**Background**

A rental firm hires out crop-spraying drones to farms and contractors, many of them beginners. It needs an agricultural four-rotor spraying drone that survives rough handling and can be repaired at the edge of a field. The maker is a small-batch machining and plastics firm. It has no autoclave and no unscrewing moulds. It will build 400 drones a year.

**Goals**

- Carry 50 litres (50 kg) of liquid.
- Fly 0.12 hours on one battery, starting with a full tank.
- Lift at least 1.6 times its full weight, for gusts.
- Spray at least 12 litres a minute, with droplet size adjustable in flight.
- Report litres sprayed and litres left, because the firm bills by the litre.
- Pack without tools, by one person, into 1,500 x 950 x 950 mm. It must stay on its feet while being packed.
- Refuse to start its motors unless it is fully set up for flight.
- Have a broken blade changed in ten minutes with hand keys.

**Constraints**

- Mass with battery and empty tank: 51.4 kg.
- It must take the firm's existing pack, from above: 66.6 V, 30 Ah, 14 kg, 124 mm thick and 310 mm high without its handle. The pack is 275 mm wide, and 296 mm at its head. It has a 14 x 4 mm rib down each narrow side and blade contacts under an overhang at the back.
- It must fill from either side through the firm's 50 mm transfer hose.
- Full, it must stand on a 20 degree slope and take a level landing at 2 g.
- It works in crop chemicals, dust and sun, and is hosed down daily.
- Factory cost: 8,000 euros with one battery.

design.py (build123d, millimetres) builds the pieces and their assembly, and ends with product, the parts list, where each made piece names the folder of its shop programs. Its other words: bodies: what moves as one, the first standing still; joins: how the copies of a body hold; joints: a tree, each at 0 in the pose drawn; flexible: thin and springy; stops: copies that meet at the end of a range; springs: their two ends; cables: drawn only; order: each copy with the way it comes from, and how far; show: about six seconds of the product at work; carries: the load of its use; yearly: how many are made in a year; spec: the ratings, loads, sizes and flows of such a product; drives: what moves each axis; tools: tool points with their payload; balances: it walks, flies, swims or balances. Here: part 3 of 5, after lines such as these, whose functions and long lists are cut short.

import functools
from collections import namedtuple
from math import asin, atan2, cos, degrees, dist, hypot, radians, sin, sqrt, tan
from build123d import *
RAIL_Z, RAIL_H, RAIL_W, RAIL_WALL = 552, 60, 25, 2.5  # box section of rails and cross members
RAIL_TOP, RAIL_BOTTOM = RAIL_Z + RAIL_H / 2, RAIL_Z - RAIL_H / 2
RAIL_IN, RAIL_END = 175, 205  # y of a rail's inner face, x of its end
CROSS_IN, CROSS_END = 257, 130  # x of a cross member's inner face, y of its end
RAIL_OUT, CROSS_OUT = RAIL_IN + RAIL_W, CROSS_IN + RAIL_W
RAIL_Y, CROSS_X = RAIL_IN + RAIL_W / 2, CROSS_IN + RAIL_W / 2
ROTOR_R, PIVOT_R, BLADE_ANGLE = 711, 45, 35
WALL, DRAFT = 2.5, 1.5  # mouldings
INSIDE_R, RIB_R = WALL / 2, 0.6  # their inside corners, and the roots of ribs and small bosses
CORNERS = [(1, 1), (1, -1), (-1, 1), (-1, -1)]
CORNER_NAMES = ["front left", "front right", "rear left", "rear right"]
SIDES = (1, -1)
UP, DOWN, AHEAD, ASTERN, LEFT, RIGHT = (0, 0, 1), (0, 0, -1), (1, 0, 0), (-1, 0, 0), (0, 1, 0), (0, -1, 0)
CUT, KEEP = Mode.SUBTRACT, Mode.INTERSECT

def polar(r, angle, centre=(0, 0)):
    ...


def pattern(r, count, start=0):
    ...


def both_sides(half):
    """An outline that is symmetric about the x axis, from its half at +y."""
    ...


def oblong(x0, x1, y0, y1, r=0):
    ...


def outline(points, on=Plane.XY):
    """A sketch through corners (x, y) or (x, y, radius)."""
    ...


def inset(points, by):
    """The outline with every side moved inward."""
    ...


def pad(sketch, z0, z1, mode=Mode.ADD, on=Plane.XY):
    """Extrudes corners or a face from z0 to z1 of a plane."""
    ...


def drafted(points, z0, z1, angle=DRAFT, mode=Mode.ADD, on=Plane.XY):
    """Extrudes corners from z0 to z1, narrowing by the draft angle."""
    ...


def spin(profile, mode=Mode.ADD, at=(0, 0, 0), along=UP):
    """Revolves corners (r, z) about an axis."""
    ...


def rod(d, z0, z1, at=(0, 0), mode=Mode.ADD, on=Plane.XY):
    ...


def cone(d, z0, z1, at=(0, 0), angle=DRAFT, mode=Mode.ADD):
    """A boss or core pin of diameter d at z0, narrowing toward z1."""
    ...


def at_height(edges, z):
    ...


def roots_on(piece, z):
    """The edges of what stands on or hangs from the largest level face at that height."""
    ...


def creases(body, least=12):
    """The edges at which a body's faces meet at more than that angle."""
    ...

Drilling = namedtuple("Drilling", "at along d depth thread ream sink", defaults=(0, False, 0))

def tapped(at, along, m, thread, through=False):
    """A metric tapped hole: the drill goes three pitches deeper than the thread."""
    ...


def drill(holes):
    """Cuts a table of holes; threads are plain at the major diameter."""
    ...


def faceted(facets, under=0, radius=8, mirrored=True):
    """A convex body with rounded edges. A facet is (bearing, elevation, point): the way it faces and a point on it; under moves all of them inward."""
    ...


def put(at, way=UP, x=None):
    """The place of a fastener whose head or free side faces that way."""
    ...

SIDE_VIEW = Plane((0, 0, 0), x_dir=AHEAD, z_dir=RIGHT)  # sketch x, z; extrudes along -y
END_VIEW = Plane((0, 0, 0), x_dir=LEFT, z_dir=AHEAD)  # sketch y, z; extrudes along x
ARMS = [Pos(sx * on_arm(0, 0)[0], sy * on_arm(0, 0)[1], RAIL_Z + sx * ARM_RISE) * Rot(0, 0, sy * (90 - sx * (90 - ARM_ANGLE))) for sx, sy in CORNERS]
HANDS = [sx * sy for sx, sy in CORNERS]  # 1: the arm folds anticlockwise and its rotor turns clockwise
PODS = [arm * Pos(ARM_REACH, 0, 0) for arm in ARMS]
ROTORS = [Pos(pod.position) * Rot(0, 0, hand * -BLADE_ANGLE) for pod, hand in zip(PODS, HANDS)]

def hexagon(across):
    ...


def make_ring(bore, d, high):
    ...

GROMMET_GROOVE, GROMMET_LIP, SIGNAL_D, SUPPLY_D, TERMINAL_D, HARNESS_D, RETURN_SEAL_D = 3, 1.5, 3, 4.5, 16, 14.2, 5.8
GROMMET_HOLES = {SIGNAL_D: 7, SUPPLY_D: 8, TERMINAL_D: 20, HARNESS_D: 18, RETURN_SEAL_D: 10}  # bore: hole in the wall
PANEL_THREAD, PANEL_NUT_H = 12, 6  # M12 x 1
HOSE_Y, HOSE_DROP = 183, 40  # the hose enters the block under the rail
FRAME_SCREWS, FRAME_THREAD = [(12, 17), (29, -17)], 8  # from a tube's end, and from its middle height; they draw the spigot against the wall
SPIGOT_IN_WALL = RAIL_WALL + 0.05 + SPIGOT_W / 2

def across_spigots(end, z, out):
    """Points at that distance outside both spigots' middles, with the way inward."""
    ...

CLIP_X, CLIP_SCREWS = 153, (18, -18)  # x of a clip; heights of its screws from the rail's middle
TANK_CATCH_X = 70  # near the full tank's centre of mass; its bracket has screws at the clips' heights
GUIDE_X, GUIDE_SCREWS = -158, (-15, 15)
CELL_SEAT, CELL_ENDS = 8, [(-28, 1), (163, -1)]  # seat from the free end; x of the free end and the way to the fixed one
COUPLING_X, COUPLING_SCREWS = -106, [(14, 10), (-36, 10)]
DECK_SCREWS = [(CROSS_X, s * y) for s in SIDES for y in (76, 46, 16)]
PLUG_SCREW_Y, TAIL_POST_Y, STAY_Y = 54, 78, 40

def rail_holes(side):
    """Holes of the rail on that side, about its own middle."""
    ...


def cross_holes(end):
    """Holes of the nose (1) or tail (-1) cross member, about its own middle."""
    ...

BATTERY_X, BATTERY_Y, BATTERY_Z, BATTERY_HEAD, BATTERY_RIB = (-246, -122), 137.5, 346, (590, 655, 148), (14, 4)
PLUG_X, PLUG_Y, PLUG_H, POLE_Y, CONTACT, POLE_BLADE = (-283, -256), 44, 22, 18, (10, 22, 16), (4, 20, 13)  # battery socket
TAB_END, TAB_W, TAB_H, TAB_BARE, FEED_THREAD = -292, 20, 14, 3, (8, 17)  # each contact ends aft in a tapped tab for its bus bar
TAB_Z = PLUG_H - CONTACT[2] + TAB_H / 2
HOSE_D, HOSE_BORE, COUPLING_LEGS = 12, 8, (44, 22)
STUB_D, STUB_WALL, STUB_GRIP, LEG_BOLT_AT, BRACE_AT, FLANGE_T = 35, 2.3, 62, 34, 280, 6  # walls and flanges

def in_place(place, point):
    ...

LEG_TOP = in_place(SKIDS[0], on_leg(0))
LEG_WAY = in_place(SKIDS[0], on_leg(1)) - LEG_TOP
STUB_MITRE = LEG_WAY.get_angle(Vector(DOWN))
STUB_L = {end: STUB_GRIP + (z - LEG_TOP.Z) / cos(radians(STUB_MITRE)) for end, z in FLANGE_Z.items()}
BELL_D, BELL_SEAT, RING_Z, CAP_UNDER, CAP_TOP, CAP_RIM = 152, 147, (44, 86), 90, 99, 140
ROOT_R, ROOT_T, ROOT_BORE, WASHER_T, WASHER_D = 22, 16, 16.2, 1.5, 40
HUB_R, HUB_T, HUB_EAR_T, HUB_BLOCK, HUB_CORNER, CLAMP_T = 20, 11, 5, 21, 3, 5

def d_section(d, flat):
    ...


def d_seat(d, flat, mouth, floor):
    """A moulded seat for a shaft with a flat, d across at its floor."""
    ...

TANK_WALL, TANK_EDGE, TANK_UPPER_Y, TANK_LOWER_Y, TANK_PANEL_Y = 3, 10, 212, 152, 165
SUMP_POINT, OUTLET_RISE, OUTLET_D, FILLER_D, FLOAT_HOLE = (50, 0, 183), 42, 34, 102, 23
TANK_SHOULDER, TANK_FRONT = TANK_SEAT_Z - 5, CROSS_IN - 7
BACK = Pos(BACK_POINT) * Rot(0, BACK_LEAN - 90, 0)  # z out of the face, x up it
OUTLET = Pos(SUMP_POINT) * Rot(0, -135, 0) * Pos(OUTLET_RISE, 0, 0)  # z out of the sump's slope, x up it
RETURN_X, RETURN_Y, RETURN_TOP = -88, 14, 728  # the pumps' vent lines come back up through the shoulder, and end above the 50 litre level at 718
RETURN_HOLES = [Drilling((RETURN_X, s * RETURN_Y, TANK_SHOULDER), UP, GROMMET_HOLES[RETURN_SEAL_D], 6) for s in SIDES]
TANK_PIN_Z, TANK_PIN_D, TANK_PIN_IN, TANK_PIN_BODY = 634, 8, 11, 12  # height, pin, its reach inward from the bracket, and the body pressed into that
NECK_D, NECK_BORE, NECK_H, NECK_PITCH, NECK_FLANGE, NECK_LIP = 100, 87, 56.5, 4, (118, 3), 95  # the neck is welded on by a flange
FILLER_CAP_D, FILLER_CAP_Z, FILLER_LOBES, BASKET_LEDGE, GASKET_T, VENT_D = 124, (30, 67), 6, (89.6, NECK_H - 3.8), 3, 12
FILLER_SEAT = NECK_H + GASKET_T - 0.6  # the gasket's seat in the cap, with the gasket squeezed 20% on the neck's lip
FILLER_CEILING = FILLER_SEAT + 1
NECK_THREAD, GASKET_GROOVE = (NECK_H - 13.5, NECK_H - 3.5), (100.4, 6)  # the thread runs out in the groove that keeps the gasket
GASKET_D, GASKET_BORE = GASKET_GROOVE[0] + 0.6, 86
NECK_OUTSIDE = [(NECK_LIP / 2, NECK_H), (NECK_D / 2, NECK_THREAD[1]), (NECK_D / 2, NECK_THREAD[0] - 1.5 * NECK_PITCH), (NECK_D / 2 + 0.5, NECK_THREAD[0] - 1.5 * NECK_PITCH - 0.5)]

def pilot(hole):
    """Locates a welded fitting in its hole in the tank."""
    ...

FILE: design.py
def make_filler_neck(moulded=False):
    flange, foot = NECK_FLANGE
    turned = [(NECK_LIP / 2, NECK_H), (NECK_D / 2 + 0.1, NECK_THREAD[1]), NECK_OUTSIDE[-1]] if moulded else NECK_OUTSIDE
    seat, ledge = BASKET_LEDGE
    with BuildPart() as neck:
        spin([(seat / 2 + 0.1, NECK_H), *turned, (NECK_D / 2 + 1, foot + 3, 9), (flange / 2 - 0.05, foot), (flange / 2, 0), *pilot(FILLER_D), (FILLER_D / 2 - 3.4, -TANK_WALL), (FILLER_D / 2 - 4.2, 22, 8),
              (NECK_BORE / 2 + 0.4, NECK_THREAD[0] - NECK_PITCH, 8), (NECK_BORE / 2, ledge), (seat / 2, ledge)])
    return neck.part


def nut_wall(d, pitch, floor, mouth, moulded, groove=None):
    """The wall of an inside thread, from floor to mouth; it is moulded plain and narrower."""
    core = d / 2 - 0.54 * pitch
    if moulded:
        return [(core - 0.35, floor), (core - 0.05, mouth)]
    return [(groove[0] / 2, floor), (groove[0] / 2, floor - groove[1]), (d / 2, floor - groove[1]), (d / 2, mouth)] if groove else [(d / 2, floor), (d / 2, mouth)]


def make_filler_cap(moulded=False):
    R, (z0, z1), top = FILLER_CAP_D / 2, FILLER_CAP_Z, FILLER_CEILING + 3
    with BuildPart() as cap:
        spin([(VENT_D / 2, FILLER_CEILING), (GASKET_BORE / 2 - 1, FILLER_CEILING), (GASKET_BORE / 2, FILLER_SEAT), *nut_wall(NECK_D, NECK_PITCH, FILLER_SEAT, NECK_THREAD[0], moulded, GASKET_GROOVE),
              (NECK_D / 2 + 2.8, NECK_THREAD[0]), (NECK_D / 2 + 3, FILLER_CEILING), (R - 5.8, FILLER_CEILING), (R - 5, z0), (R - 2.5, z0),
              (R - 3.4, z1, 1.5), (R - 6.4, z1, 1), (R - 7.2, top), (VENT_D / 2, top)])
        for k in range(FILLER_LOBES):
            drafted(oblong(R - 14, R + 4, -13, 13), z1 + 1, top, 20, CUT, Plane.XY.rotated((0, 0, 360 * (k + 0.5) / FILLER_LOBES)))
            for turn in (-10, 0, 10):
                drafted(oblong(R - 4.7, R, -2.4, 2.4, 1.4), z0, z1 - 9, on=Plane.XY.rotated((0, 0, 360 * k / FILLER_LOBES + turn)))
    return cap.part


def make_cap_gasket():
    return make_ring(GASKET_BORE, GASKET_D, GASKET_T)


def make_cap_vent():
    with BuildPart() as vent:
        spin([(1.5, -3), (VENT_D / 2 - 0.5, -3), (VENT_D / 2 + 0.4, 0), (VENT_D / 2, 0), (VENT_D / 2, 3), (17, 3), (17, 6, 2), (1.5, 7)])
    return vent.part


def make_filler_basket():
    rim, r, deep = BASKET_LEDGE[0] / 2 - 0.3, NECK_BORE / 2 - 0.5, 80
    with BuildPart() as basket:
        spin([(0, -deep), (36, -deep), (r, 0), (rim, 0), (rim, 3), (r - 1, 3), (r - 1, 0), (35.1, 1 - deep), (0, 1 - deep)])
        for x in (-22, -4, 14):
            pad(oblong(x, x + 8, -22, 22), -deep - 1, 2 - deep, CUT)
    return basket.part


# Outlet manifold, origin on the sump's slope; each port takes a spigot, an O-ring and an M40 x 2 union nut
PORT_D, PORT_BORE, PORT_PITCH, PORT_THREAD, PORT_LEAD, PORT_END, PUMP_AXIS_Z, STRAINER_END = 40, 32, 2, 13, 1, 41, 35, 76
MANIFOLD_FOOT, NUT_D, NUT_LIP, NUT_MOUTH, NUT_RIBS, CLIP_RING = 46, 49, 4, -PORT_THREAD - 0.5, 16, (30.3, 37, 1.5)
OUTLET_BORE, SPIGOT_D, SPIGOT_IN, RING_GROOVE, PORT_RING = 26.6, PORT_BORE - 0.15, 11, (28.7, 2.7, 4), (28.7, 2)
RING_LEAD, RING_LEAD_ANGLE = 2.2, 15  # each port's mouth leads its O-ring in (ISO 3601-2)
PORTS = [OUTLET * put((0, s * PORT_END, PUMP_AXIS_Z), (0, s, 0), (cos(radians(35)), 0, sin(radians(35)))) for s in SIDES] + [OUTLET * Pos(0, 0, STRAINER_END)]  # z out of the port, x toward the pump's outlet
HEAD_D, HEAD_Z, CHAMBER_D, CHAMBER_Z, INLET_D, HEAD_RING, HEAD_OUTLET_Z = 62, (20, 47), 44, 29, 20, (45, 1.5), 36  # the neck lets the nut slide back clear of its ring's groove
PUMP_SCREWS, PUMP_FLANGE, PUMP_MOTOR, PUMP_SHAFT, PUMP_FLAT = pattern(27.3, 4, 45), 4, (46, 48), 6, 2.5
IMPELLER_D, IMPELLER_Z, IMPELLER_HUB, IMPELLER_FLOOR, VANES = 42, (30.5, 42.5), 6, 2, 6
VANE_ROOT, VANE_PLAN = 1, [polar(8, 0) + (0.5,), polar(14.5, 26) + (14,), polar(20, 59) + (0.5,), polar(19.8, 51) + (0.5,), polar(15.8, 20) + (15,), polar(9, -10) + (0.5,)]
PUMP_BAR = 1.2  # the impeller's rim runs at 15.4 m/s
SHAFT_TIP, CLIP_GROOVE = IMPELLER_Z[1] - IMPELLER_HUB, CLIP_RING[2] + 0.1
# Each chamber has a port to either side of its outlet. The upper one lets air out to the tank's top, so that a refill primes the pump; the lower one is a plugged drain
BLEED_ANGLE, BLEED_THREAD, BLEED_JET, BLEED_L, BLEED_TUBE = 60, (5, 5), 1, 13, (2.5, 4)  # the jet sends back 0.4 of the pump's 8 L/min, before the meter
BLEED_HOLES = [tapped((*polar(HEAD_D / 2, s * BLEED_ANGLE), HEAD_OUTLET_Z), (*polar(-1, s * BLEED_ANGLE), 0), BLEED_THREAD[0], 10, True) for s in SIDES]
HEAD_HOLES = [*[Drilling((*at, HEAD_Z[1]), DOWN, 2.3, 12) for at in PUMP_SCREWS], tapped((HEAD_D / 2, 0, HEAD_OUTLET_Z), ASTERN, 10, 12, True), *BLEED_HOLES]
SPIGOT_PROFILE = [(SPIGOT_D / 2 - 0.8, -SPIGOT_IN), (SPIGOT_D / 2, 1.5 - SPIGOT_IN), (SPIGOT_D / 2, -RING_GROOVE[2] - RING_GROOVE[1]), (RING_GROOVE[0] / 2, -RING_GROOVE[2] - RING_GROOVE[1]),
                  (RING_GROOVE[0] / 2, -RING_GROOVE[2]), (SPIGOT_D / 2, -RING_GROOVE[2]), (SPIGOT_D / 2, 0)]
HEAD_SHOULDER = [(SPIGOT_D / 2, HEAD_Z[0]), (HEAD_D / 2 - 5, HEAD_Z[0]), (HEAD_D / 2, HEAD_Z[0] + 5)]
HEAD_RING_SEAT = (HEAD_RING[0] / 2 + HEAD_RING[1] + 0.35, HEAD_Z[1] - 0.8 * HEAD_RING[1])
HEAD_INSIDE = [(HEAD_RING_SEAT[0], HEAD_Z[1]), HEAD_RING_SEAT, (CHAMBER_D / 2, HEAD_RING_SEAT[1]), (CHAMBER_D / 2, CHAMBER_Z), (INLET_D / 2, CHAMBER_Z), (INLET_D / 2, -SPIGOT_IN)]


def port_outside(end):
    return [(PORT_D / 2, end - PORT_THREAD), (PORT_D / 2, end - PORT_LEAD), (PORT_D / 2 - PORT_LEAD, end), (0, end)]


def port_inside(end):
    return [(PORT_BORE / 2, end - SPIGOT_IN - 1), (PORT_BORE / 2, end - RING_LEAD, 2), (PORT_BORE / 2 + RING_LEAD * tan(radians(RING_LEAD_ANGLE)), end), (0, end)]


def manifold_body():
    branch = [(18, PORT_END - PORT_THREAD - 2), *port_outside(PORT_END)]
    with BuildPart() as body:
        spin([(0, -TANK_WALL), *reversed(pilot(OUTLET_D)), (MANIFOLD_FOOT / 2, 0), (MANIFOLD_FOOT / 2, 3), (PORT_D / 2 - 0.5, 4), (PORT_D / 2 - 0.5, STRAINER_END - PORT_THREAD - 1), *port_outside(STRAINER_END)])
        spin([*[(r, -z) for r, z in reversed(branch)], *branch], at=(0, 0, PUMP_AXIS_Z), along=LEFT)
    return body.part


def manifold_cores():
    """The strainer's bore, and the two pump ports."""
    with BuildPart() as strainer:
        spin([(0, -TANK_WALL), (OUTLET_BORE / 2, -TANK_WALL), (OUTLET_BORE / 2 + 0.1, 3), (PORT_BORE / 2 - 0.7, 3), *port_inside(STRAINER_END)])
    ports = []
    for s in SIDES:
        with BuildPart() as port:
            spin([(0, 0), (13.3, 0), (13.8, PORT_END - SPIGOT_IN - 3), *port_inside(PORT_END)], at=(0, 0, PUMP_AXIS_Z), along=(0, s, 0))
        ports.append(port.part)
    return [strainer.part, *ports]


def make_manifold():
    body, cores = manifold_body(), manifold_cores()
    with BuildPart() as manifold:
        add(body)
        add(cores, mode=CUT)
    return manifold.part


def make_union_nut(moulded=False):
    """Origin on the face of its lip that bears."""
    with BuildPart() as nut:
        spin([*nut_wall(PORT_D, PORT_PITCH, 0, NUT_MOUTH, moulded), (NUT_D / 2 - 1.2, NUT_MOUTH), (NUT_D / 2 - 1.7, NUT_LIP, 1.5), (PORT_BORE / 2 + 0.4, NUT_LIP), (PORT_BORE / 2 + 0.3, 0)])
        for k in range(NUT_RIBS):
            drafted(oblong(NUT_D / 2 - 3, NUT_D / 2, -1.6, 1.6, 0.9), NUT_MOUTH, NUT_LIP - 2, on=Plane.XY.rotated((0, 0, 360 * k / NUT_RIBS)))
    return nut.part


PLUG_COLLAR, PLUG_NECK, PLUG_KNOB = 2 * CLIP_RING[2], (14, 14), (26, 18)  # diameters and tops; two fingers hook under the knob, which stands through the nut


def make_strainer_plug():
    (neck, under), (knob, top) = PLUG_NECK, PLUG_KNOB
    with BuildPart() as plug:
        spin([(0, -SPIGOT_IN), *SPIGOT_PROFILE, (CLIP_RING[1] / 2, 0), (CLIP_RING[1] / 2, PLUG_COLLAR), (neck / 2, PLUG_COLLAR), (neck / 2, under), (knob / 2, under), (knob / 2, top), (0, top)])
    return plug.part


def make_sump_strainer():
    """Bought mesh cylinder."""
    with BuildPart() as strainer:
        add(make_ring(28, 30.2, STRAINER_END - SPIGOT_IN - 3.5))
        pad(oblong(-8, 8, 20, 44, 3), -20, 20, CUT, SIDE_VIEW)
    return strainer.part


def make_snap_ring():
    with BuildPart() as ring:
        add(make_ring(*CLIP_RING))
        pad(oblong(0, CLIP_RING[1], -2.5, 2.5), 0, CLIP_RING[2], CUT)
    return ring.part


def make_pump_head():
    groove, wide = CLIP_RING[0], CLIP_GROOVE
    with BuildPart() as head:
        spin([*SPIGOT_PROFILE, (groove / 2, 0), (groove / 2, wide), (SPIGOT_D / 2, wide), *HEAD_SHOULDER, (HEAD_D / 2, HEAD_Z[1]), *HEAD_INSIDE])
        drill(HEAD_HOLES)
    return head.part


def make_impeller():
    z0, z1 = IMPELLER_Z
    with BuildPart() as impeller:
        cone(IMPELLER_D, z1, z1 - 2)
        cone(11, z1 - 2, SHAFT_TIP - IMPELLER_FLOOR)
        for k in range(VANES):
            drafted(VANE_PLAN, z1 - 2, z0, 1, on=Plane.XY.rotated((0, 0, 360 * k / VANES)))
        fillet(roots_on(impeller, z1 - 2), VANE_ROOT)
        d_seat(PUMP_SHAFT, PUMP_FLAT, z1, SHAFT_TIP)
        rod(3.2, z0, SHAFT_TIP, mode=CUT)
    return impeller.part


def make_pump_stator():
    (d, length), z = PUMP_MOTOR, HEAD_Z[1]
    with BuildPart() as motor:
        spin([(0, z - 2), (CHAMBER_D / 2 - 0.1, z - 2), (CHAMBER_D / 2 - 0.1, z), (HEAD_D / 2, z), (HEAD_D / 2, z + PUMP_FLANGE), (d / 2, z + PUMP_FLANGE), (d / 2, z + PUMP_FLANGE + length, 3), (0, z + PUMP_FLANGE + length)])
        for k in range(4):
            pad(oblong(d / 2 - 2, HEAD_D / 2 - 2, -8, 8, 2), z + PUMP_FLANGE, z + length - 2, on=Plane.XY.rotated((0, 0, 90 * k)))
        rod(21, z + 8, z + length - 8, mode=CUT)
        rod(PUMP_SHAFT + 0.1, z - 2, z + length, mode=CUT)
        drill([Drilling((*at, z + PUMP_FLANGE), DOWN, 3.2, PUMP_FLANGE) for at in PUMP_SCREWS])
    return motor.part

def make_pump_rotor():
    z, length = HEAD_Z[1], PUMP_MOTOR[1]
    with BuildPart() as rotor:
        rod(PUMP_SHAFT, IMPELLER_Z[1], z + length - 0.1)
        rod(20, z + 8.05, z + length - 8.05)
        pad(d_section(PUMP_SHAFT, PUMP_FLAT), SHAFT_TIP, IMPELLER_Z[1])
        rod(3, SHAFT_TIP, SHAFT_TIP + 8, mode=CUT)
    return rotor.part


HOSE_UNION_L = 20


def make_hose_union():
    """Bought fitting, from an M10 thread with sealant to a ribbed hose nut. The thread carries the hose's pull, 100 N, and would strip at 4 kN."""
    with BuildPart() as union:
        rod(10, -8, 0)
        pad(hexagon(14), 0, 5)
        pad([polar(9.5 - k % 2, 15 * k) for k in range(24)], 5, HOSE_UNION_L)
        rod(7, -8, HOSE_UNION_L, mode=CUT)
    return union.part


def make_bleed_jet():
    """Bought restrictor, from an M5 thread with sealant to a push-in port."""
    d, length = BLEED_THREAD
    with BuildPart() as jet:
        rod(d, -length, 0)
        pad(hexagon(8), 0, 4)
        rod(8, 4, BLEED_L)
        rod(BLEED_JET, -length, 0, mode=CUT)
        rod(BLEED_TUBE[0], 1 - length, BLEED_L, mode=CUT)
    return jet.part


def make_drain_plug():
    d, length = BLEED_THREAD
    with BuildPart() as plug:
        rod(d, -length, 0)
        pad(hexagon(8), 0, 4)
    return plug.part


RETURN_PIPE, RETURN_PORT = (4, 6), (9, 14)  # bore and outside; diameter and end of its push-in port


def make_return_pipe():
    """Bought standpipe; origin in the middle of the tank's wall, z out of the tank."""
    (bore, d), (port, end), seat, tip = RETURN_PIPE, RETURN_PORT, GROMMET_GROOVE / 2 + GROMMET_LIP, TANK_SHOULDER + TANK_WALL / 2 - RETURN_TOP
    with BuildPart() as pipe:
        spin([(bore / 2, tip), (d / 2 - 0.5, tip), (d / 2, tip + 2), (d / 2, seat), (port / 2, seat), (port / 2, end), (BLEED_TUBE[0] / 2, end), (BLEED_TUBE[0] / 2, seat), (bore / 2, seat)])
    return pipe.part


FLOAT_D, FLOAT_STEM, FLOAT_SEAL_LIP, FLOAT_TOP = 16, 17.6, 2.5, 14  # the stem squeezes its seal by 23%


def make_float_seal():
    r = FLOAT_HOLE / 2
    with BuildPart() as seal:
        spin([(FLOAT_D / 2, FLOAT_SEAL_LIP), (r + 3.5, FLOAT_SEAL_LIP), (r + 3.5, 0), (r, 0), (r, -TANK_WALL - 0.8), (r + 0.8, -TANK_WALL - 0.8), (r - 0.5, -9), (FLOAT_D / 2, -9)])
    return seal.part


def make_float_switch():
    r = FLOAT_D / 2
    with BuildPart() as switch:
        spin([(0, FLOAT_TOP), (6, FLOAT_TOP), (6, 7), (13, 7), (13, FLOAT_SEAL_LIP), (FLOAT_STEM / 2, FLOAT_SEAL_LIP), (FLOAT_STEM / 2, -9), (r - 0.5, -12), (3, -12), (3, -24), (r, -26), (r, -62, 4), (0, -62)])
    return switch.part


# Spray panel on the tank's back, in the frame BACK
METER_X, METER_SIZE, METER_STAND, METER_PORT, METER_NUT = 88, (60, 90, 24), 9, 14, 18
METER_SCREWS = [(METER_X + sx * 36, sy * 32) for sx, sy in CORNERS]
SPRAY_BOX, SPRAY_BOX_H, SPRAY_BOARD, BOARD_T = (44, 166, 52, 120), 22.5, (76, 50), 1.6  # the box leaves 20 at each end for the plugs; all three boards are coated and boxed
SPRAY_PANEL = [(36, -42, 6), (132, -42, 6), (132, 46, 4), (174, 46, 4), (174, 123, 6), (36, 123, 6)]
SPRAY_BOX_PLAN = oblong(*SPRAY_BOX, 4.5)
SPRAY_MIDDLE = (sum(SPRAY_BOX[:2]) / 2, sum(SPRAY_BOX[2:]) / 2)
SPRAY_BOARD_Z, SPRAY_BOARD_HOLES = 10.5, [(sx * 24, sy * 20) for sx, sy in CORNERS]
LID_SCREWS, LID_T = [(SPRAY_MIDDLE[0] + sx * 63.3, SPRAY_MIDDLE[1] + sy * 27) for sx, sy in CORNERS], 2
LID_PLAN, LID_Z = oblong(SPRAY_BOX[0] - 7, SPRAY_BOX[1] + 7, *SPRAY_BOX[2:], 4.5), SPRAY_BOX_H + 2  # the posts stop the lid with its gasket squeezed 33%
LID_GASKET, LID_GASKET_T = [inset(SPRAY_BOX_PLAN, by) for by in (0.9, 4.2)], 3
SPRAY_PLUGS = {"right pump": (-33, -17), "float": (-33, -6.5), "left pump": (-33, 4), "link": (-33, 17.5), "meter": (33, 0)}
SPRAY_LEADS, SPRAY_LEAD_Z = {"float": SIGNAL_D, "meter": SIGNAL_D, "right pump": SUPPLY_D, "left pump": SUPPLY_D, "link": SUPPLY_D}, 15.5
SPRAY_HOLES = [Drilling((SPRAY_BOX[x > 0], SPRAY_MIDDLE[1] + y, SPRAY_LEAD_Z), ASTERN if x > 0 else AHEAD, GROMMET_HOLES[d], 3.2) for name, d in SPRAY_LEADS.items() for x, y in [SPRAY_PLUGS[name]]]


def make_spray_panel(holes=SPRAY_HOLES):
    with BuildPart() as panel:
        drafted(SPRAY_PANEL, 0, WALL)
        drafted(SPRAY_BOX_PLAN, WALL, SPRAY_BOX_H, 1)
        drafted(inset(SPRAY_BOX_PLAN, 2.8), SPRAY_BOX_H, WALL, 1, CUT)
        posts = [*[(at, METER_STAND) for at in METER_SCREWS], *[((SPRAY_MIDDLE[0] + x, SPRAY_MIDDLE[1] + y), SPRAY_BOARD_Z) for x, y in SPRAY_BOARD_HOLES], *[(at, LID_Z) for at in LID_SCREWS]]
        for at, high in posts:
            cone(7, WALL, high, at, 1)
            cone(2.35, high, max(high - 8.5, 1.5), at, 0.55, CUT)
        drill(holes)
    return panel.part


def foam_gasket(rim, opening):
    with BuildPart() as gasket:
        pad(outline(rim) - outline(opening), 0, LID_GASKET_T)
    return gasket.part


def make_lid_gasket():
    return foam_gasket(*LID_GASKET)


def make_spray_lid():
    with BuildPart() as lid:
        pad(LID_PLAN, 0, LID_T)
        for at in LID_SCREWS:
            rod(3.2, 0, LID_T, at, CUT)
    return lid.part


def bare_board(size, holes, d):
    with BuildPart() as board:
        pad(oblong(-size[0] / 2, size[0] / 2, -size[1] / 2, size[1] / 2, 3), 0, BOARD_T)
        for at in holes:
            rod(d, 0, BOARD_T, at, CUT)
    return board.part


def make_spray_board():
    return bare_board(SPRAY_BOARD, SPRAY_BOARD_HOLES, 3.2)


def make_flow_meter():
    """Bought two-channel meter; its channels run along x."""
    long, wide, high = METER_SIZE
    with BuildPart() as meter:
        pad(oblong(METER_X - long / 2, METER_X + long / 2, -wide / 2, wide / 2, 6), 0, high)
        for y in (-22, 0, 22):
            pad(oblong(METER_X - 24, METER_X + 24, y - 9, y + 9, 3), high - 1, high, CUT)
        for y in (-32, 32):
            pad(oblong(METER_X - 41, METER_X + 41, y - 4.5, y + 4.5, 3), 0, 3)
        for s in SIDES:
            pad([(s * METER_PORT + y, high / 2 + z) for y, z in hexagon(19)], METER_X - long / 2 - METER_NUT, METER_X + long / 2 + METER_NUT, on=END_VIEW)
            rod(HOSE_BORE, 0, 200, (s * METER_PORT, high / 2), CUT, END_VIEW)
        drill([Drilling((*at, 3), DOWN, 3.2, 3) for at in METER_SCREWS])
    return meter.part


# ---- Covers, in the drone's own coordinates
DECK_T, TAIL_T, POST_L, COVER_EDGE, RIM_GAP, WELL_D = 5, 3, 55, 6, 0.3, 12
DECK_Z, TAIL_Z = RAIL_BOTTOM - DECK_T, RAIL_BOTTOM - TAIL_T
RELIEF_W, RELIEF_DEEP = 12, 0.6  # a tray's rim clears the stub of its cover's gate
CANOPY_BACK, CANOPY_NOSE, WING_RIM = 266, 530, 628
CANOPY_RIM = [(73, (CANOPY_BACK, 188)), (42, (CANOPY_NOSE, 62)), (0, (CANOPY_NOSE, 0))]  # bearing and a point of each side
CANOPY_MAIN = [*[(bearing, lean, (*point, DECK_Z)) for (bearing, point), lean in zip(CANOPY_RIM, (10, 4, 2))],
               (18, 62, (CANOPY_BACK, 135, 686)), (70, 40, (CANOPY_BACK, 140, 682)), (0, 55, (CANOPY_NOSE, 0, 566)), (180, 0, (200, 0, 0)), (0, -90, (0, 0, 480))]
CANOPY_RIDGE = [(0, 68, (CANOPY_BACK, 0, 707)), (0, 61, (400, 0, 650)), (0, 53, (470, 0, 611)), (78, 14, (CANOPY_BACK, 90, 707)), (42, 4, (CANOPY_NOSE - 6, 54, DECK_Z)),
                (0, 2, (CANOPY_NOSE - 6, 0, 560)), (180, 0, (210, 0, 0)), (0, -90, (0, 0, 490))]
CANOPY_WING = [(0, 86, (CANOPY_BACK, 0, 647)), (90, 50, (0, 203, 644)), (90, 3, (0, 212, WING_RIM)), (40, 3, (316, 212, WING_RIM)), (0, 3, (340, 0, WING_RIM)), (180, 0, (205, 0, 0)), (0, -90, (0, 0, 485))]
WING_BACK = [(150, 230), (238, 230), (238, 197), (CANOPY_BACK, 187)]  # the edge that follows the tank
ARM_ARCH = [(150, 480), (150, WING_RIM), (344, WING_RIM, 10), (350, 480)]  # side view
CANOPY_POSTS, TRAY_POSTS = [((322, 112), 2 * POST_L), ((478, 84), POST_L)], [(348, 88), (458, 62)]
TRAY_FLOOR, TRAY_BACK = 434, 290
TRAY_FACETS = [*[(bearing, -lean, (*point, DECK_Z)) for (bearing, point), lean in zip(CANOPY_RIM, (20, 18, 17))], (180, -12, (TRAY_BACK, 0, DECK_Z)), (142, -14, (TRAY_BACK, 100, DECK_Z)), (0, -90, (0, 0, TRAY_FLOOR)), (0, 90, (0, 0, 560))]
RADAR_SIZE, RADAR_SCREWS, RADAR_FLANGE = (56, 64, 18), [(sx * 18, sy * 38) for sx, sy in CORNERS], 3
GROUND_RADAR_X, GROUND_RADAR_Z, CAMERA_X, CAMERA_Z, CAMERA_SCREWS = 372, TRAY_FLOOR - 10, 482, 378, (-14, 14)
TRAY_LEAD_HOLES, TRAY_DRAIN, WHIP_NOTCH = [(GROUND_RADAR_X, 0), (CAMERA_X - 52, -24), (CAMERA_X - 52, 24)], (325, 0), (64, 88)  # radar, gimbal and video leads
TAIL_RIM, TAIL_TOP, TAIL_END, TAIL_SIDE = 562, 646, -408, 124
TAIL_PLAN = [(180, (TAIL_END, 0)), (150, (TAIL_END, 100))]
TAIL_FACETS = [*[(bearing, 2, (*point, TAIL_RIM)) for bearing, point in TAIL_PLAN], (0, 90, (0, 0, TAIL_TOP)), (180, 46, (-322, 0, TAIL_TOP)), (90, 3, (0, 207, 598)), (90, 45, (0, 205, 640)),
               (140, 38, (-324, 182, TAIL_TOP)), (0, 30, (-188, 0, 598)), (0, -90, (0, 0, 520))]
TAIL_ARCH = [(-140, 540), (-140, 598), (-298, 598, 10), (-338, TAIL_RIM - 1), (-338, 540)]  # side view
TAIL_BAY = both_sides([(-140, BATTERY_HEAD[2] + 3), (BATTERY_X[0] - 4, BATTERY_HEAD[2] + 3, 10), (BATTERY_X[0] - 4, 52, 4), (PLUG_X[0] - 9, 52, 6)])  # room for the battery's head
TAIL_POSTS = [(-CROSS_X, TAIL_POST_Y, RAIL_TOP), (-380, 99, RAIL_BOTTOM)]
TAIL_TRAY_FACETS = [*[(bearing, -2, (*point, TAIL_RIM)) for bearing, point in TAIL_PLAN], (90, -3, (0, TAIL_SIDE, TAIL_RIM)), (0, -90, (0, 0, TAIL_Z)), (0, 0, (-200, 0, 0)), (0, 90, (0, 0, 600))]
RTK_AT, RTK_D, RTK_H = (-280, 156), 36, 38
POWER_BOARD, POWER_AT, POWER_HOLES = (100, 160), (-344, 0, RAIL_BOTTOM + 4.5), [(sx * 44, sy * 44) for sx, sy in CORNERS]
POWER_PLUGS = {"battery plus": (24, POLE_Y), "battery minus": (24, -POLE_Y), "battery data": (42, 0), "radar": (0, -73), "link": (0, 73),
               **{f"{name} {side}": (x, s * y) for side, s in (("left", 1), ("right", -1)) for name, x, y in (("front", 14, 44), ("rear", -16, 54))}}
# The power board lies in a box of the tail tray, under a lid with a foam gasket; every lead and post leaves through a grommet
POWER_BOX, POWER_BOX_TOP, POWER_LID_T = oblong(-54.5, 54.5, -84.5, 84.5, 5), RAIL_BOTTOM + 30, 3  # about the board's middle
POWER_LID_Z, POWER_LID_PLAN, POWER_LID_SCREWS = POWER_BOX_TOP + 2, oblong(-54.5, 54.5, -91.5, 91.5, 5), [(sx * 36, sy * 87) for sx, sy in CORNERS]
POWER_GASKET = [inset(POWER_BOX, by) for by in (1.2, 4.6)]
POLES = ["battery plus", "battery minus"]
POWER_LEADS = {TERMINAL_D: POLES, HARNESS_D: CORNER_NAMES, SUPPLY_D: ["link"], SIGNAL_D: ["radar", "battery data"]}
POWER_LID_HOLES = [*[(at, 3.2) for at in POWER_LID_SCREWS], *[(POWER_PLUGS[name], GROMMET_HOLES[d]) for d, names in POWER_LEADS.items() for name in names]]
BRACKET_SCREWS, BRACKET_T, BRACKET_FOOT, BRACKET_DROP, BRACKET_HALF, BRACKET_BEND = [(-17, -24), (-17, 24)], 3, 24, 66, 44, 3
RADAR_BRACKETS = [Pos(472, 0, DECK_Z), Pos(-382, 0, TAIL_Z) * Rot(0, 0, 180)]  # x the way the radar looks
RADAR_DROP, RADAR_LEAD_HOLE = 37, 30
CANOPY_WELLS = [((x, s * y), RAIL_BOTTOM + length) for s in SIDES for (x, y), length in CANOPY_POSTS]
TRAY_WELLS = [((x, s * y), DECK_Z - POST_L) for s in SIDES for x, y in TRAY_POSTS]
TAIL_WELLS = [((x, s * y), z + POST_L) for s in SIDES for x, y, z in TAIL_POSTS]


def wells(places, toward, under=0):
    """Screw wells that stand on their posts and widen toward a cover's skin."""
    r, deep = WELL_D / 2 + WALL - under, 60
    well = Solid.revolve(outline([(0, 0), (r, 0, INSIDE_R if under else 0), (r + deep * tan(radians(DRAFT)), deep), (0, deep)], Plane.XZ), 360, Axis.Z)
    return [put((*at, seat + toward * under), (0, 0, toward)) * well for at, seat in places]


def shell_with_wells(body, places, toward):
    with BuildPart(mode=Mode.PRIVATE) as room:
        add(body(WALL))
        add(wells(places, toward), mode=CUT)
        fillet(room.edges(Select.NEW), INSIDE_R)
    add(body(0))
    add(room.part, mode=CUT)
    add(wells(places, toward, WALL), mode=CUT)
    drill([Drilling((*at, seat), (0, 0, toward), 4.5, WALL) for at, seat in places])


def gate_relief(x, rim):
    drafted(oblong(x - 2 * WALL, x + 2 * WALL, -RELIEF_W / 2, RELIEF_W / 2), rim, rim - RELIEF_DEEP, 30, CUT)


@functools.cache
def canopy_body(under=0):
    body = faceted(CANOPY_MAIN, under, COVER_EDGE).fuse(faceted(CANOPY_RIDGE, under, COVER_EDGE), faceted(CANOPY_WING, under, COVER_EDGE))
    return body if under else body.fillet(INSIDE_R, creases(body))


def tray_body(under=0):
    return faceted(TRAY_FACETS, under, COVER_EDGE)


def tail_body(under=0):
    return faceted(TAIL_FACETS, under, COVER_EDGE)


def tail_tray_body(under=0):
    return faceted(TAIL_TRAY_FACETS, under, COVER_EDGE)


def make_canopy():
    with BuildPart() as canopy:
        shell_with_wells(canopy_body, CANOPY_WELLS, 1)
        split(bisect_by=Plane.XY.offset(DECK_Z))
        pad(both_sides(WING_BACK), 400, 800, CUT)
        pad(ARM_ARCH, -250, 250, CUT, SIDE_VIEW)
    return canopy.part


def make_nose_tray():
    rim = DECK_Z - RIM_GAP
    with BuildPart() as tray:
        shell_with_wells(tray_body, TRAY_WELLS, -1)
        split(bisect_by=Plane.XY.offset(rim), keep=Keep.BOTTOM)
        gate_relief(CANOPY_NOSE, rim)
        for at, foot, top in [*[((GROUND_RADAR_X + x, y), TRAY_FLOOR, GROUND_RADAR_Z) for x, y in RADAR_SCREWS], *[((CAMERA_X, y), TRAY_FLOOR + WALL, TRAY_FLOOR + 9) for y in CAMERA_SCREWS]]:
            cone(7, foot, top, at)
            fillet(at_height(tray.edges(Select.LAST), foot), RIB_R)
            rod(2.3, *sorted((TRAY_FLOOR, top)), at, CUT)
        for at in [*TRAY_LEAD_HOLES, TRAY_DRAIN]:
            rod(GROMMET_HOLES[SIGNAL_D], TRAY_FLOOR, TRAY_FLOOR + WALL, at, CUT)
        for s in SIDES:
            drafted(oblong(TRAY_BACK - 5, TRAY_BACK + 10, *sorted(s * y for y in WHIP_NOTCH)), rim, rim - 14, 3, CUT)
    return tray.part


def make_tail_cover():
    with BuildPart() as cover:
        shell_with_wells(tail_body, TAIL_WELLS, 1)
        split(bisect_by=Plane.XY.offset(TAIL_RIM))
        pad(TAIL_BAY, 500, 700, CUT)
        pad(TAIL_ARCH, -250, 250, CUT, SIDE_VIEW)
        drill([Drilling((RTK_AT[0], s * RTK_AT[1], TAIL_TOP), DOWN, PANEL_THREAD + 0.4, WALL) for s in SIDES])
    return cover.part


def bracket_screws(k):
    return [tuple(in_place(RADAR_BRACKETS[k], (*at, 0)))[:2] for at in BRACKET_SCREWS]


RADAR_LEAD_AT, LINK_AT, TAIL_SHIELD = (POWER_AT[0], -102), (-322, 102), (-346, -291, 600)  # the shields close the arms' arches


def lid_boss_cores():
    """The tall bosses of the power lid are cored out from below"""
    with BuildPart() as cores:
        for x, y in POWER_LID_SCREWS:
            cone(3.5, TAIL_Z, TAIL_Z + 18, (POWER_AT[0] + x, y), 1)
    return cores.part


def make_tail_tray():
    cores = lid_boss_cores()
    with BuildPart() as tray:
        add(tail_tray_body())
        add(tail_tray_body(TAIL_T), mode=CUT)
        split(bisect_by=Plane.XY.offset(TAIL_RIM - RIM_GAP), keep=Keep.BOTTOM)
        gate_relief(TAIL_END, TAIL_RIM - RIM_GAP)
        pad([(-CROSS_OUT - 5, RAIL_BOTTOM), (-CROSS_OUT - 7, 600), (-150, 600), (-150, 500), (-CROSS_IN, 500), (-CROSS_IN, RAIL_BOTTOM)], -200, 200, CUT, SIDE_VIEW)
        for s in SIDES:
            pad([(-CROSS_OUT - 5, s * 130), (-CROSS_OUT - 5, s * 112), (-CROSS_IN, s * 96), (-CROSS_IN, s * 130)], 500, 600, CUT)
            drafted(oblong(*TAIL_SHIELD[:2], *sorted((s * (TAIL_SIDE - 2.9), s * (TAIL_SIDE - 0.1)))), TAIL_RIM - RIM_GAP, TAIL_SHIELD[2], 0.6)
        box = Plane((POWER_AT[0], 0, 0))
        round_box = outline(inset(POWER_LID_PLAN, -1), box.offset(RAIL_BOTTOM))
        drafted(POWER_BOX, RAIL_BOTTOM, POWER_BOX_TOP, 1, on=box)
        drafted(inset(POWER_BOX, 3), POWER_BOX_TOP, RAIL_BOTTOM, 0.6, CUT, box)
        for (x, y), top, floor in [*[(at, POWER_AT[2], TAIL_Z + 1.5) for at in POWER_HOLES], *[(at, POWER_LID_Z, POWER_LID_Z - 11) for at in POWER_LID_SCREWS]]:
            cone(7.4, RAIL_BOTTOM, top, (POWER_AT[0] + x, y), 1)
            cone(2.4, top, floor, (POWER_AT[0] + x, y), 0.55, CUT)
        fillet(tray.edges().filter_by(GeomType.PARABOLA), 2 * TAIL_T / 3)  # joins the lid's bosses fully to the box
        fillet(at_height(tray.edges(), RAIL_BOTTOM).filter_by(lambda edge: round_box.is_inside(edge @ 0.5)), TAIL_T / 2)
        add(cores, mode=CUT)
        for at in [*[(-x, y) for x, y in DECK_SCREWS], *[at for at, seat in TAIL_WELLS[1::2]]]:
            rod(4.5, TAIL_Z, RAIL_BOTTOM, at, CUT)
        for at, d in [*[(at, 3.4) for at in bracket_screws(1)], (RADAR_LEAD_AT, GROMMET_HOLES[SIGNAL_D]), (LINK_AT, PANEL_THREAD + 0.4)]:
            rod(d, TAIL_Z, RAIL_BOTTOM, at, CUT)
    return tray.part


def make_power_gasket():
    return foam_gasket(*POWER_GASKET)


def make_power_lid():
    with BuildPart() as lid:
        pad(POWER_LID_PLAN, 0, POWER_LID_T)
        for at, d in POWER_LID_HOLES:
            rod(d, 0, POWER_LID_T, at, CUT)
    return lid.part


# The battery's current comes by two bus bars, bolted to the socket's tabs and to posts that stand through the lid: all four bolts are reached with the lid on
TERMINAL_H, TERMINAL_PIN, TERMINAL_HOLE, TERMINAL_FLATS, TERMINAL_LEAD = 38, (8.8, 3), 9, (14, 6), 0.8  # a spanner on the flats keeps the bolt's torque off the board
TERMINAL_OUTSIDE = [(TERMINAL_D / 2 - TERMINAL_LEAD, TERMINAL_H), (TERMINAL_D / 2, TERMINAL_H - TERMINAL_LEAD), (TERMINAL_D / 2, 0)]
TERMINAL_FOOT = [(TERMINAL_PIN[0] / 2, 0), (TERMINAL_PIN[0] / 2, 0.5 - TERMINAL_PIN[1]), (TERMINAL_PIN[0] / 2 - 0.5, -TERMINAL_PIN[1])]
TERMINAL_TAP = tapped((0, 0, TERMINAL_H), DOWN, *FEED_THREAD)
BAR_T, BAR_BEND, BAR_EDGE, BAR_HOLE, BAR_WASHER = 3, 3, 10, 9, (8.4, 18, 2)  # 60 mm2 of copper, as wide as the tab: 3.3 A/mm2 in hover
BAR_REACH, BAR_RISE = TAB_END - POWER_AT[0] - POWER_PLUGS[POLES[0]][0], RAIL_TOP + TAB_Z - POWER_AT[2] - BOARD_T - TERMINAL_H
BAR_HOLES = [Drilling((0, 0, BAR_T), DOWN, BAR_HOLE, BAR_T), Drilling((BAR_REACH - BAR_T, 0, BAR_RISE), AHEAD, BAR_HOLE, BAR_T)]
BOOT_HEM, BOOT_TOP, BOOT_BACK, BOOT_FRONT, BOOT_HALF, BOOT_DRAFT, BOOT_CATCH = -7, BAR_RISE + BAR_EDGE + WALL, -15, BAR_REACH + WALL, TAB_W / 2 + 0.55 + WALL, 0.6, 0.5


def make_terminal_post():
    """Origin on the power board, into which its pin is soldered."""
    across, high = TERMINAL_FLATS
    with BuildPart() as post:
        spin([(0, TERMINAL_H), *TERMINAL_OUTSIDE, *TERMINAL_FOOT, (0, -TERMINAL_PIN[1])])
        for s in SIDES:
            pad(oblong(-TERMINAL_D, TERMINAL_D, *sorted((s * across / 2, s * TERMINAL_D))), TERMINAL_H - high, TERMINAL_H, CUT)
        drill([TERMINAL_TAP])
    return post.part


def make_bus_bar():
    """Origin on the top of its post."""
    t, r, top = BAR_T, BAR_BEND, BAR_RISE + BAR_EDGE
    with BuildPart() as bar:
        pad([(-BAR_EDGE, 0), (BAR_REACH, 0, r + t), (BAR_REACH, top), (BAR_REACH - t, top), (BAR_REACH - t, t, r), (-BAR_EDGE, t)], -TAB_W / 2, TAB_W / 2, on=SIDE_VIEW)
        drill(BAR_HOLES)
    return bar.part


def boot_body(under=0):
    side = [(BOOT_BACK - 5, BOOT_HEM - 5), (BOOT_FRONT + 10, BOOT_HEM - 5), (BOOT_FRONT + 10, BOOT_TOP), (11, BOOT_TOP, 6), (BOOT_BACK - 5, 13)]
    with BuildPart() as body:
        drafted(oblong(BOOT_BACK + under, BOOT_FRONT + under, under - BOOT_HALF, BOOT_HALF - under), BOOT_HEM, BOOT_TOP + 1, BOOT_DRAFT)
        pad(inset(side, under), -BOOT_HALF, BOOT_HALF, KEEP, SIDE_VIEW)
    return body.part


def make_bar_boot():
    """Rubber hood over a bar and its two bolts; two beads snap under the bar's foot."""
    body, room, tip = boot_body(), boot_body(WALL), TAB_W / 2 - BOOT_CATCH
    with BuildPart() as boot:
        add(body)
        add(room, mode=CUT)
        for s in SIDES:
            pad([(s * tip, 0), (s * tip, -0.8), (s * (BOOT_HALF - 2), -5), (s * (BOOT_HALF - 2), 0)], 1 - BAR_EDGE, BAR_REACH - BAR_EDGE, on=END_VIEW)
    return boot.part


LINK_FLANGE, LINK_BARREL, LINK_GRIP, LINK_PLUG_L = 3, 11, 8, 32  # the tank's lead unplugs here


def make_link_socket():
    """Origin on the face of its flange that seals."""
    with BuildPart() as socket:
        rod(PANEL_THREAD, -LINK_FLANGE - LINK_GRIP, LINK_BARREL)
        pad(hexagon(17), -LINK_FLANGE, 0)
    return socket.part


def make_link_plug():
    with BuildPart() as plug:
        spin([(PANEL_THREAD / 2, 0), (8, 0), (8, -12), (6.5, -13), (5, -LINK_PLUG_L), (0, -LINK_PLUG_L), (0, -LINK_GRIP - 1), (PANEL_THREAD / 2, -LINK_GRIP - 1)])
    return plug.part


# ---- Electronics in the nose and tail
SIGNAL_BOARD, SIGNAL_AT, SIGNAL_HOLES, STANDOFF_L = (64, 110), (323, 0), [(sx * 27, sy * 50) for sx, sy in CORNERS], 10
SIGNAL_PLUGS = {"trunk": (-21, 0), "controller": (22, 0), "radar": (22, 22), "ground radar": (22, -22), "camera": (7, -24),
                **{f"{name} {side}": (x, s * 49) for side, s in (("left", 1), ("right", -1)) for name, x in (("front cell", -10), ("rear cell", 8))}}
SIGNAL_LEADS = {name: SUPPLY_D if name == "trunk" else SIGNAL_D for name in SIGNAL_PLUGS}
SIGNAL_COVER, SIGNAL_COVER_Z, SIGNAL_WALL, SIGNAL_EARS = oblong(-36.5, 36.5, -59.5, 59.5, 5), (2, 26), 2.8, [(0, s * 65) for s in SIDES]  # the signal board's cover; its ears stop it with the gasket squeezed 33%
SIGNAL_GASKET = [inset(SIGNAL_COVER, by) for by in (-0.3, 3.3)]
STAY_W, STAY_T, STAY_BEND, STAY_KNEES, STAY_ENDS, STAY_SCREW_X = 12, 3, 3, (CROSS_OUT + 2, 464), (CROSS_IN + 5, 484), 477  # two stays make a truss of the deck
EAR_T, EAR_OUT = 2, 5
BOXES = {"controller": ((406, 0), (68, 48, 19)), "radio": ((412, 78), (60, 46, 16)), "receiver": ((412, -78), (56, 42, 14))}  # place on the deck, size
DECK_PLAN = both_sides([(CROSS_IN, 96, 5), (300, 112, 20), (322, 126, 12), (490, 96, 10), (506, 56, 10)])
DECK_WINDOWS = [oblong(482, 498, -30, 30, 6), *[oblong(372, 448, *sorted((s * 27, s * 48)), 6) for s in SIDES], *[oblong(296, 336, *sorted((s * 74, s * 94)), 8) for s in SIDES],
                *[oblong(x - long / 2 + 6, x + long / 2 - 6, y - wide / 2 + 6, y + wide / 2 - 6, 6) for (x, y), (long, wide, _) in (BOXES["radio"], BOXES["receiver"])]]


def box_screws(name):
    (x, y), (long, _, _) = BOXES[name]
    return [(x + s * (long / 2 + EAR_OUT), y) for s in SIDES]


DECK_BORES = [(at, 4.5) for at in DECK_SCREWS]
DECK_HOLES = [*[tapped((*at, DECK_T), DOWN, 4, DECK_T, True) for at, seat in CANOPY_WELLS + TRAY_WELLS], *[tapped((*at, DECK_T), DOWN, 3, DECK_T, True) for name in BOXES for at in box_screws(name)],
              *[tapped((STAY_SCREW_X, s * STAY_Y, DECK_T), DOWN, 4, DECK_T, True) for s in SIDES], *[tapped((SIGNAL_AT[0] + x, y, DECK_T), DOWN, 3, DECK_T, True) for x, y in SIGNAL_EARS],
              *[Drilling((SIGNAL_AT[0] + x, y, DECK_T), DOWN, 4.2, DECK_T) for x, y in SIGNAL_HOLES], *[Drilling((*at, DECK_T), DOWN, 3.4, DECK_T) for at in bracket_screws(0)]]


def make_nose_deck():
    with BuildPart() as deck:
        pad(DECK_PLAN, 0, DECK_T)
        for window in DECK_WINDOWS:
            pad(window, 0, DECK_T, CUT)
        for at, d in DECK_BORES:
            rod(d, 0, DECK_T, at, CUT)
        drill(DECK_HOLES)
    return deck.part


STAY_HOLES = [Drilling((x, 0, z + STAY_T), DOWN, 4.2, STAY_T) for x, z in ((CROSS_X, RAIL_H), (STAY_SCREW_X, 0))]
STAY_SLOPE = degrees(atan2(RAIL_H, STAY_KNEES[1] - STAY_KNEES[0]))


def make_deck_stay():
    """From the top of the nose cross member down to the deck, whose top is z = 0."""
    (upper, lower), (start, end), t, r = STAY_KNEES, STAY_ENDS, STAY_T, STAY_BEND
    mitre = t * tan(radians(STAY_SLOPE / 2))
    with BuildPart() as stay:
        pad([(start, RAIL_H), (upper, RAIL_H, r), (lower, 0, r + t), (end, 0), (end, t), (lower + mitre, t, r), (upper + mitre, RAIL_H + t, r + t), (start, RAIL_H + t)], -STAY_W / 2, STAY_W / 2, on=SIDE_VIEW)
        drill(STAY_HOLES)
    return stay.part


SIGNAL_EAR_H = 5


def signal_cover_body():
    with BuildPart() as body:
        drafted(SIGNAL_COVER, *SIGNAL_COVER_Z, 1)
        fillet(at_height(body.edges(), SIGNAL_COVER_Z[1]), 1.5 * SIGNAL_WALL)
    return body.part


def make_signal_cover():
    (rim, top), body = SIGNAL_COVER_Z, signal_cover_body()
    with BuildPart() as cover:
        add(body)
        for x, y in SIGNAL_EARS:
            drafted(oblong(x - 5, x + 5, *sorted((0.85 * y, 1.08 * y)), 3), rim, SIGNAL_EAR_H)
            cone(8, rim, 0, (x, y))
            rod(3.4, 0, SIGNAL_EAR_H, (x, y), CUT)
        drafted(inset(SIGNAL_COVER, SIGNAL_WALL), rim, top - SIGNAL_WALL, 1, CUT)
        fillet(at_height(cover.edges(), top - SIGNAL_WALL), SIGNAL_WALL / 2)
        for name, d in SIGNAL_LEADS.items():
            rod(GROMMET_HOLES[d], top - SIGNAL_WALL, top, SIGNAL_PLUGS[name], CUT)
    return cover.part


def make_signal_gasket():
    return foam_gasket(*SIGNAL_GASKET)


def make_signal_board():
    return bare_board(SIGNAL_BOARD, SIGNAL_HOLES, 3.2)


def make_power_board():
    bare = bare_board(POWER_BOARD, POWER_HOLES, 3.2)
    with BuildPart() as board:
        add(bare)
        for name in POLES:
            rod(TERMINAL_HOLE, 0, BOARD_T, POWER_PLUGS[name], CUT)
    return board.part


def sealed_box(name):
    long, wide, high = BOXES[name][1]
    with BuildPart() as box:
        pad(oblong(-long / 2, long / 2, -wide / 2, wide / 2, 4), 0, high)
        chamfer(box.faces().sort_by(Axis.Z)[-1].edges(), 1.5)
        pad(oblong(-long / 2 - 2 * EAR_OUT, long / 2 + 2 * EAR_OUT, -5, 5, 4), 0, EAR_T)
        drill([Drilling((s * (long / 2 + EAR_OUT), 0, EAR_T), DOWN, 3.2, EAR_T) for s in SIDES])
    return box.part


def make_flight_controller():
    return sealed_box("controller")


def make_radio():
    return sealed_box("radio")


def make_position_receiver():
    return sealed_box("receiver")


def make_radar():
    long, wide, high = RADAR_SIZE
    with BuildPart() as radar:
        pad(oblong(-long / 2, long / 2, -wide / 2, wide / 2, 5), 0, high)
        chamfer(radar.faces().sort_by(Axis.Z)[-1].edges(), 2.5)
        pad(oblong(-long / 2 + 3, long / 2 - 3, -BRACKET_HALF, BRACKET_HALF, 5), 0, RADAR_FLANGE)
        drill([Drilling((*at, RADAR_FLANGE), DOWN, 3.2, RADAR_FLANGE) for at in RADAR_SCREWS])
    return radar.part


RADAR_BRACKET_HOLES = [tapped((0, y, -RADAR_DROP + x), ASTERN, 3, BRACKET_T, True) for x, y in RADAR_SCREWS] + [tapped((*at, 0), DOWN, 3, BRACKET_T, True) for at in BRACKET_SCREWS]


def make_radar_bracket():
    t, r = BRACKET_T, BRACKET_BEND
    with BuildPart() as bracket:
        pad([(-BRACKET_FOOT, 0), (0, 0, r + t), (0, -BRACKET_DROP), (-t, -BRACKET_DROP), (-t, -t, r), (-BRACKET_FOOT, -t)], -BRACKET_HALF, BRACKET_HALF, on=SIDE_VIEW)
        rod(RADAR_LEAD_HOLE, -t, 0, (0, -RADAR_DROP), CUT, END_VIEW)
        drill(RADAR_BRACKET_HOLES)
    return bracket.part


def make_position_antenna():
    with BuildPart() as antenna:
        spin([(2, -10), (PANEL_THREAD / 2, -10), (PANEL_THREAD / 2, 0), (RTK_D / 2 + 1, 0), (RTK_D / 2 + 1, 4), (RTK_D / 2, 5), (RTK_D / 2 - 1.5, RTK_H, 4), (0, RTK_H), (0, -8), (2, -8)])
    return antenna.part


CAMERA_DOWN, CAMERA_W, CAMERA_TILT = 15, 44, (-35, 75)
YOKE_H = TRAY_FLOOR - CAMERA_Z


def make_camera_yoke():
    """Fixed part of the bought gimbal, with its two lamps; origin on the tilt axis."""
    with BuildPart() as yoke:
        pad(oblong(-20, 18, -32, 32, 6), YOKE_H - 4, YOKE_H)
        for s in SIDES:
            pad([(-18, YOKE_H - 4), (-18, 24, 8), (-10, -10, 9), (10, -10, 9), (16, 24, 8), (16, YOKE_H - 4)], *sorted((s * (CAMERA_W / 2 + 0.5), s * 32)), on=SIDE_VIEW)
            spin([(0, -12), (11, -12), (13, 20), (13, 23), (11, 23), (11, 21), (0, 21)], at=(0, s * 43, YOKE_H - 18), along=AHEAD)
        rod(8.1, -29, 29, mode=CUT, on=SIDE_VIEW)
        drill([Drilling((0, y, YOKE_H), DOWN, 3.2, 4) for y in CAMERA_SCREWS])
    return yoke.part


def make_camera_head():
    with BuildPart() as head:
        pad(oblong(-14, 14, -22, 22, 6), -CAMERA_W / 2, CAMERA_W / 2, on=SIDE_VIEW)
        spin([(0, 13), (11, 13), (11, 20), (8, 20), (7, 18), (0, 19)], along=AHEAD)
        rod(8, -28.9, 28.9, on=SIDE_VIEW)
    return head.part


# ---- Where every copy stands
def at_corner(k, point):
    """A point of the front left block's drawing, at corner k."""
    (sx, sy), (x, y, z) = CORNERS[k], point
    return (sx * x, sy * y, RAIL_Z + sx * z)


def on_hinges(*spots):
    """Upright places at (u, v, w) of each hinge, whichever way that is turned."""
    return [arm * put((u, hand * v, w), way) for arm, hand in zip(ARMS, HANDS) for u, v, w, way in spots]


def on_each(frames, *places):
    return [frame * place for frame in frames for place in places]


def mirrored(point, sx=1, sy=1):
    x, y, z = point
    return Vector(sx * x, sy * y, z)


def bolt_on_leg(length, way, out):
    """Places on all four legs, out from the tube's axis along way."""
    return [put(mirrored(LEG_TOP + LEG_WAY * length + way * out, *c), mirrored(way, *c) * (1 if out > 0 else -1)) for c in CORNERS]


def in_hole(hole, depth=0):
    """The place of what goes into a hole, that deep under its mouth."""
    return put(Vector(hole.at) + Vector(hole.along) * depth, -Vector(hole.along))


def socket_place(sx, sy):
    up = -mirrored(LEG_WAY, sx, sy)
    return put(mirrored(LEG_TOP + LEG_WAY * STUB_GRIP, sx, sy), up, up * up.Z - Vector(UP))


def gusset_place(sx, sy):
    mitre = radians(STUB_MITRE)
    return socket_place(sx, sy) * put((-STUB_D / 2, 0, STUB_L[sx] - STUB_D / 2 * tan(mitre)), RIGHT, (-cos(mitre), 0, -sin(mitre)))


HOME = Location()
ENDS = [Pos(0, 0, RAIL_Z), Pos(0, 0, RAIL_Z) * Rot(0, 180, 0)]
TAILS, PUMPS = PODS[2:], PORTS[:2]
HUBS = [rotor * Pos(0, 0, CAP_TOP) for rotor in ROTORS]
PIVOTS = on_each(HUBS, *[Rot(0, 0, a) * Pos(PIVOT_R, 0, HUB_T) for a in (0, 180)])
BLADES = [pivot * Pos(0, 0, WASHER_T + ROOT_T / 2) for pivot in PIVOTS]
CELLS = [put((x, s * RAIL_Y, RAIL_TOP), UP, (way, 0, 0)) for s in SIDES for x, way in CELL_ENDS]
GUIDES = [put((GUIDE_X, s * RAIL_IN, RAIL_Z), (0, -s, 0), (s, 0, 0)) for s in SIDES]
CLIPS = [put((-sx * CLIP_X, sy * RAIL_OUT, RAIL_Z), (sx * sy, 0, 0), (0, sy, 0)) for sx, sy in CORNERS]
COUPLINGS = [Pos(COUPLING_X, s * HOSE_Y, RAIL_BOTTOM) for s in SIDES]
TANK_CATCHES, TANK_LUGS = ([put((TANK_CATCH_X, s * y, z), (0, s, 0), (-s, 0, 0)) for s in SIDES] for y, z in ((RAIL_OUT, RAIL_Z), (TANK_UPPER_Y, TANK_PIN_Z)))
RADARS = [*on_each(RADAR_BRACKETS, put((0, 0, -RADAR_DROP), AHEAD, UP)), put((GROUND_RADAR_X, 0, GROUND_RADAR_Z), DOWN, AHEAD)]

SPRAY_PLACE = BACK * Pos(*SPRAY_MIDDLE, SPRAY_BOARD_Z)
SIGNAL_PLACE = Pos(*SIGNAL_AT, DECK_Z + STANDOFF_L)
NUT_SEATS = [port * Pos(0, 0, CLIP_RING[2] * (1 + (k == 2))) for k, port in enumerate(PORTS)]
ANTENNAS = [Pos(RTK_AT[0], s * RTK_AT[1], TAIL_TOP) for s in SIDES]
GIMBAL, LINK = Pos(CAMERA_X, 0, CAMERA_Z), Pos(*LINK_AT, TAIL_Z)
BOX_TUBES = {"Rail left": (Pos(0, RAIL_Y, RAIL_Z), rail_holes(1)), "Rail right": (Pos(0, -RAIL_Y, RAIL_Z), rail_holes(-1)),
             "Nose cross member": (Pos(CROSS_X, 0, RAIL_Z), cross_holes(1)), "Tail cross member": (Pos(-CROSS_X, 0, RAIL_Z), cross_holes(-1))}
SIGNAL_FLOOR, POWER_LID = Pos(*SIGNAL_AT, RAIL_BOTTOM), Pos(POWER_AT[0], 0, POWER_LID_Z)
TERMINALS = [Pos(POWER_AT) * Pos(*POWER_PLUGS[name], BOARD_T) for name in POLES]
BARS, RETURNS = on_each(TERMINALS, Pos(0, 0, TERMINAL_H)), [in_hole(hole, TANK_WALL / 2) for hole in RETURN_HOLES]
GROMMET_NAMES = {SIGNAL_D: "Signal grommet", SUPPLY_D: "Supply grommet", TERMINAL_D: "Feed grommet", HARNESS_D: "Harness grommet", RETURN_SEAL_D: "Return grommet"}
GROMMETS = [*[(d, "Spray panel", BACK * in_hole(hole, 1.6)) for d, hole in zip(SPRAY_LEADS.values(), SPRAY_HOLES)],  # lead, wall and place
            *[(RETURN_SEAL_D, "Tank", place) for place in RETURNS],
            *[(SIGNAL_D, "Nose tray", put((*at, TRAY_FLOOR + WALL / 2), DOWN)) for at in TRAY_LEAD_HOLES], (SIGNAL_D, "Tail tray", put((*RADAR_LEAD_AT, TAIL_Z + TAIL_T / 2))),
            *[(d, "Power lid", POWER_LID * Pos(*POWER_PLUGS[name], POWER_LID_T / 2)) for d, names in POWER_LEADS.items() for name in names],
            *[(d, "Signal cover", SIGNAL_FLOOR * Pos(*SIGNAL_PLUGS[name], SIGNAL_COVER_Z[1] - SIGNAL_WALL / 2)) for name, d in SIGNAL_LEADS.items()]]
RIVET_NUTS = [(name, place * in_hole(hole)) for name, (place, holes) in BOX_TUBES.items() for hole in holes if hole.sink]

PLACES = {
    "Corner block left": ENDS, "Corner block right": ENDS,
    **{name: [place] for name, (place, holes) in BOX_TUBES.items()},
    "Frame screw": [put(at_corner(k, at), -mirrored(way, *CORNERS[k])) for k in range(4) for place in FRAME_SCREWS for at, way in across_spigots(*place, SPIGOT_IN_WALL)],
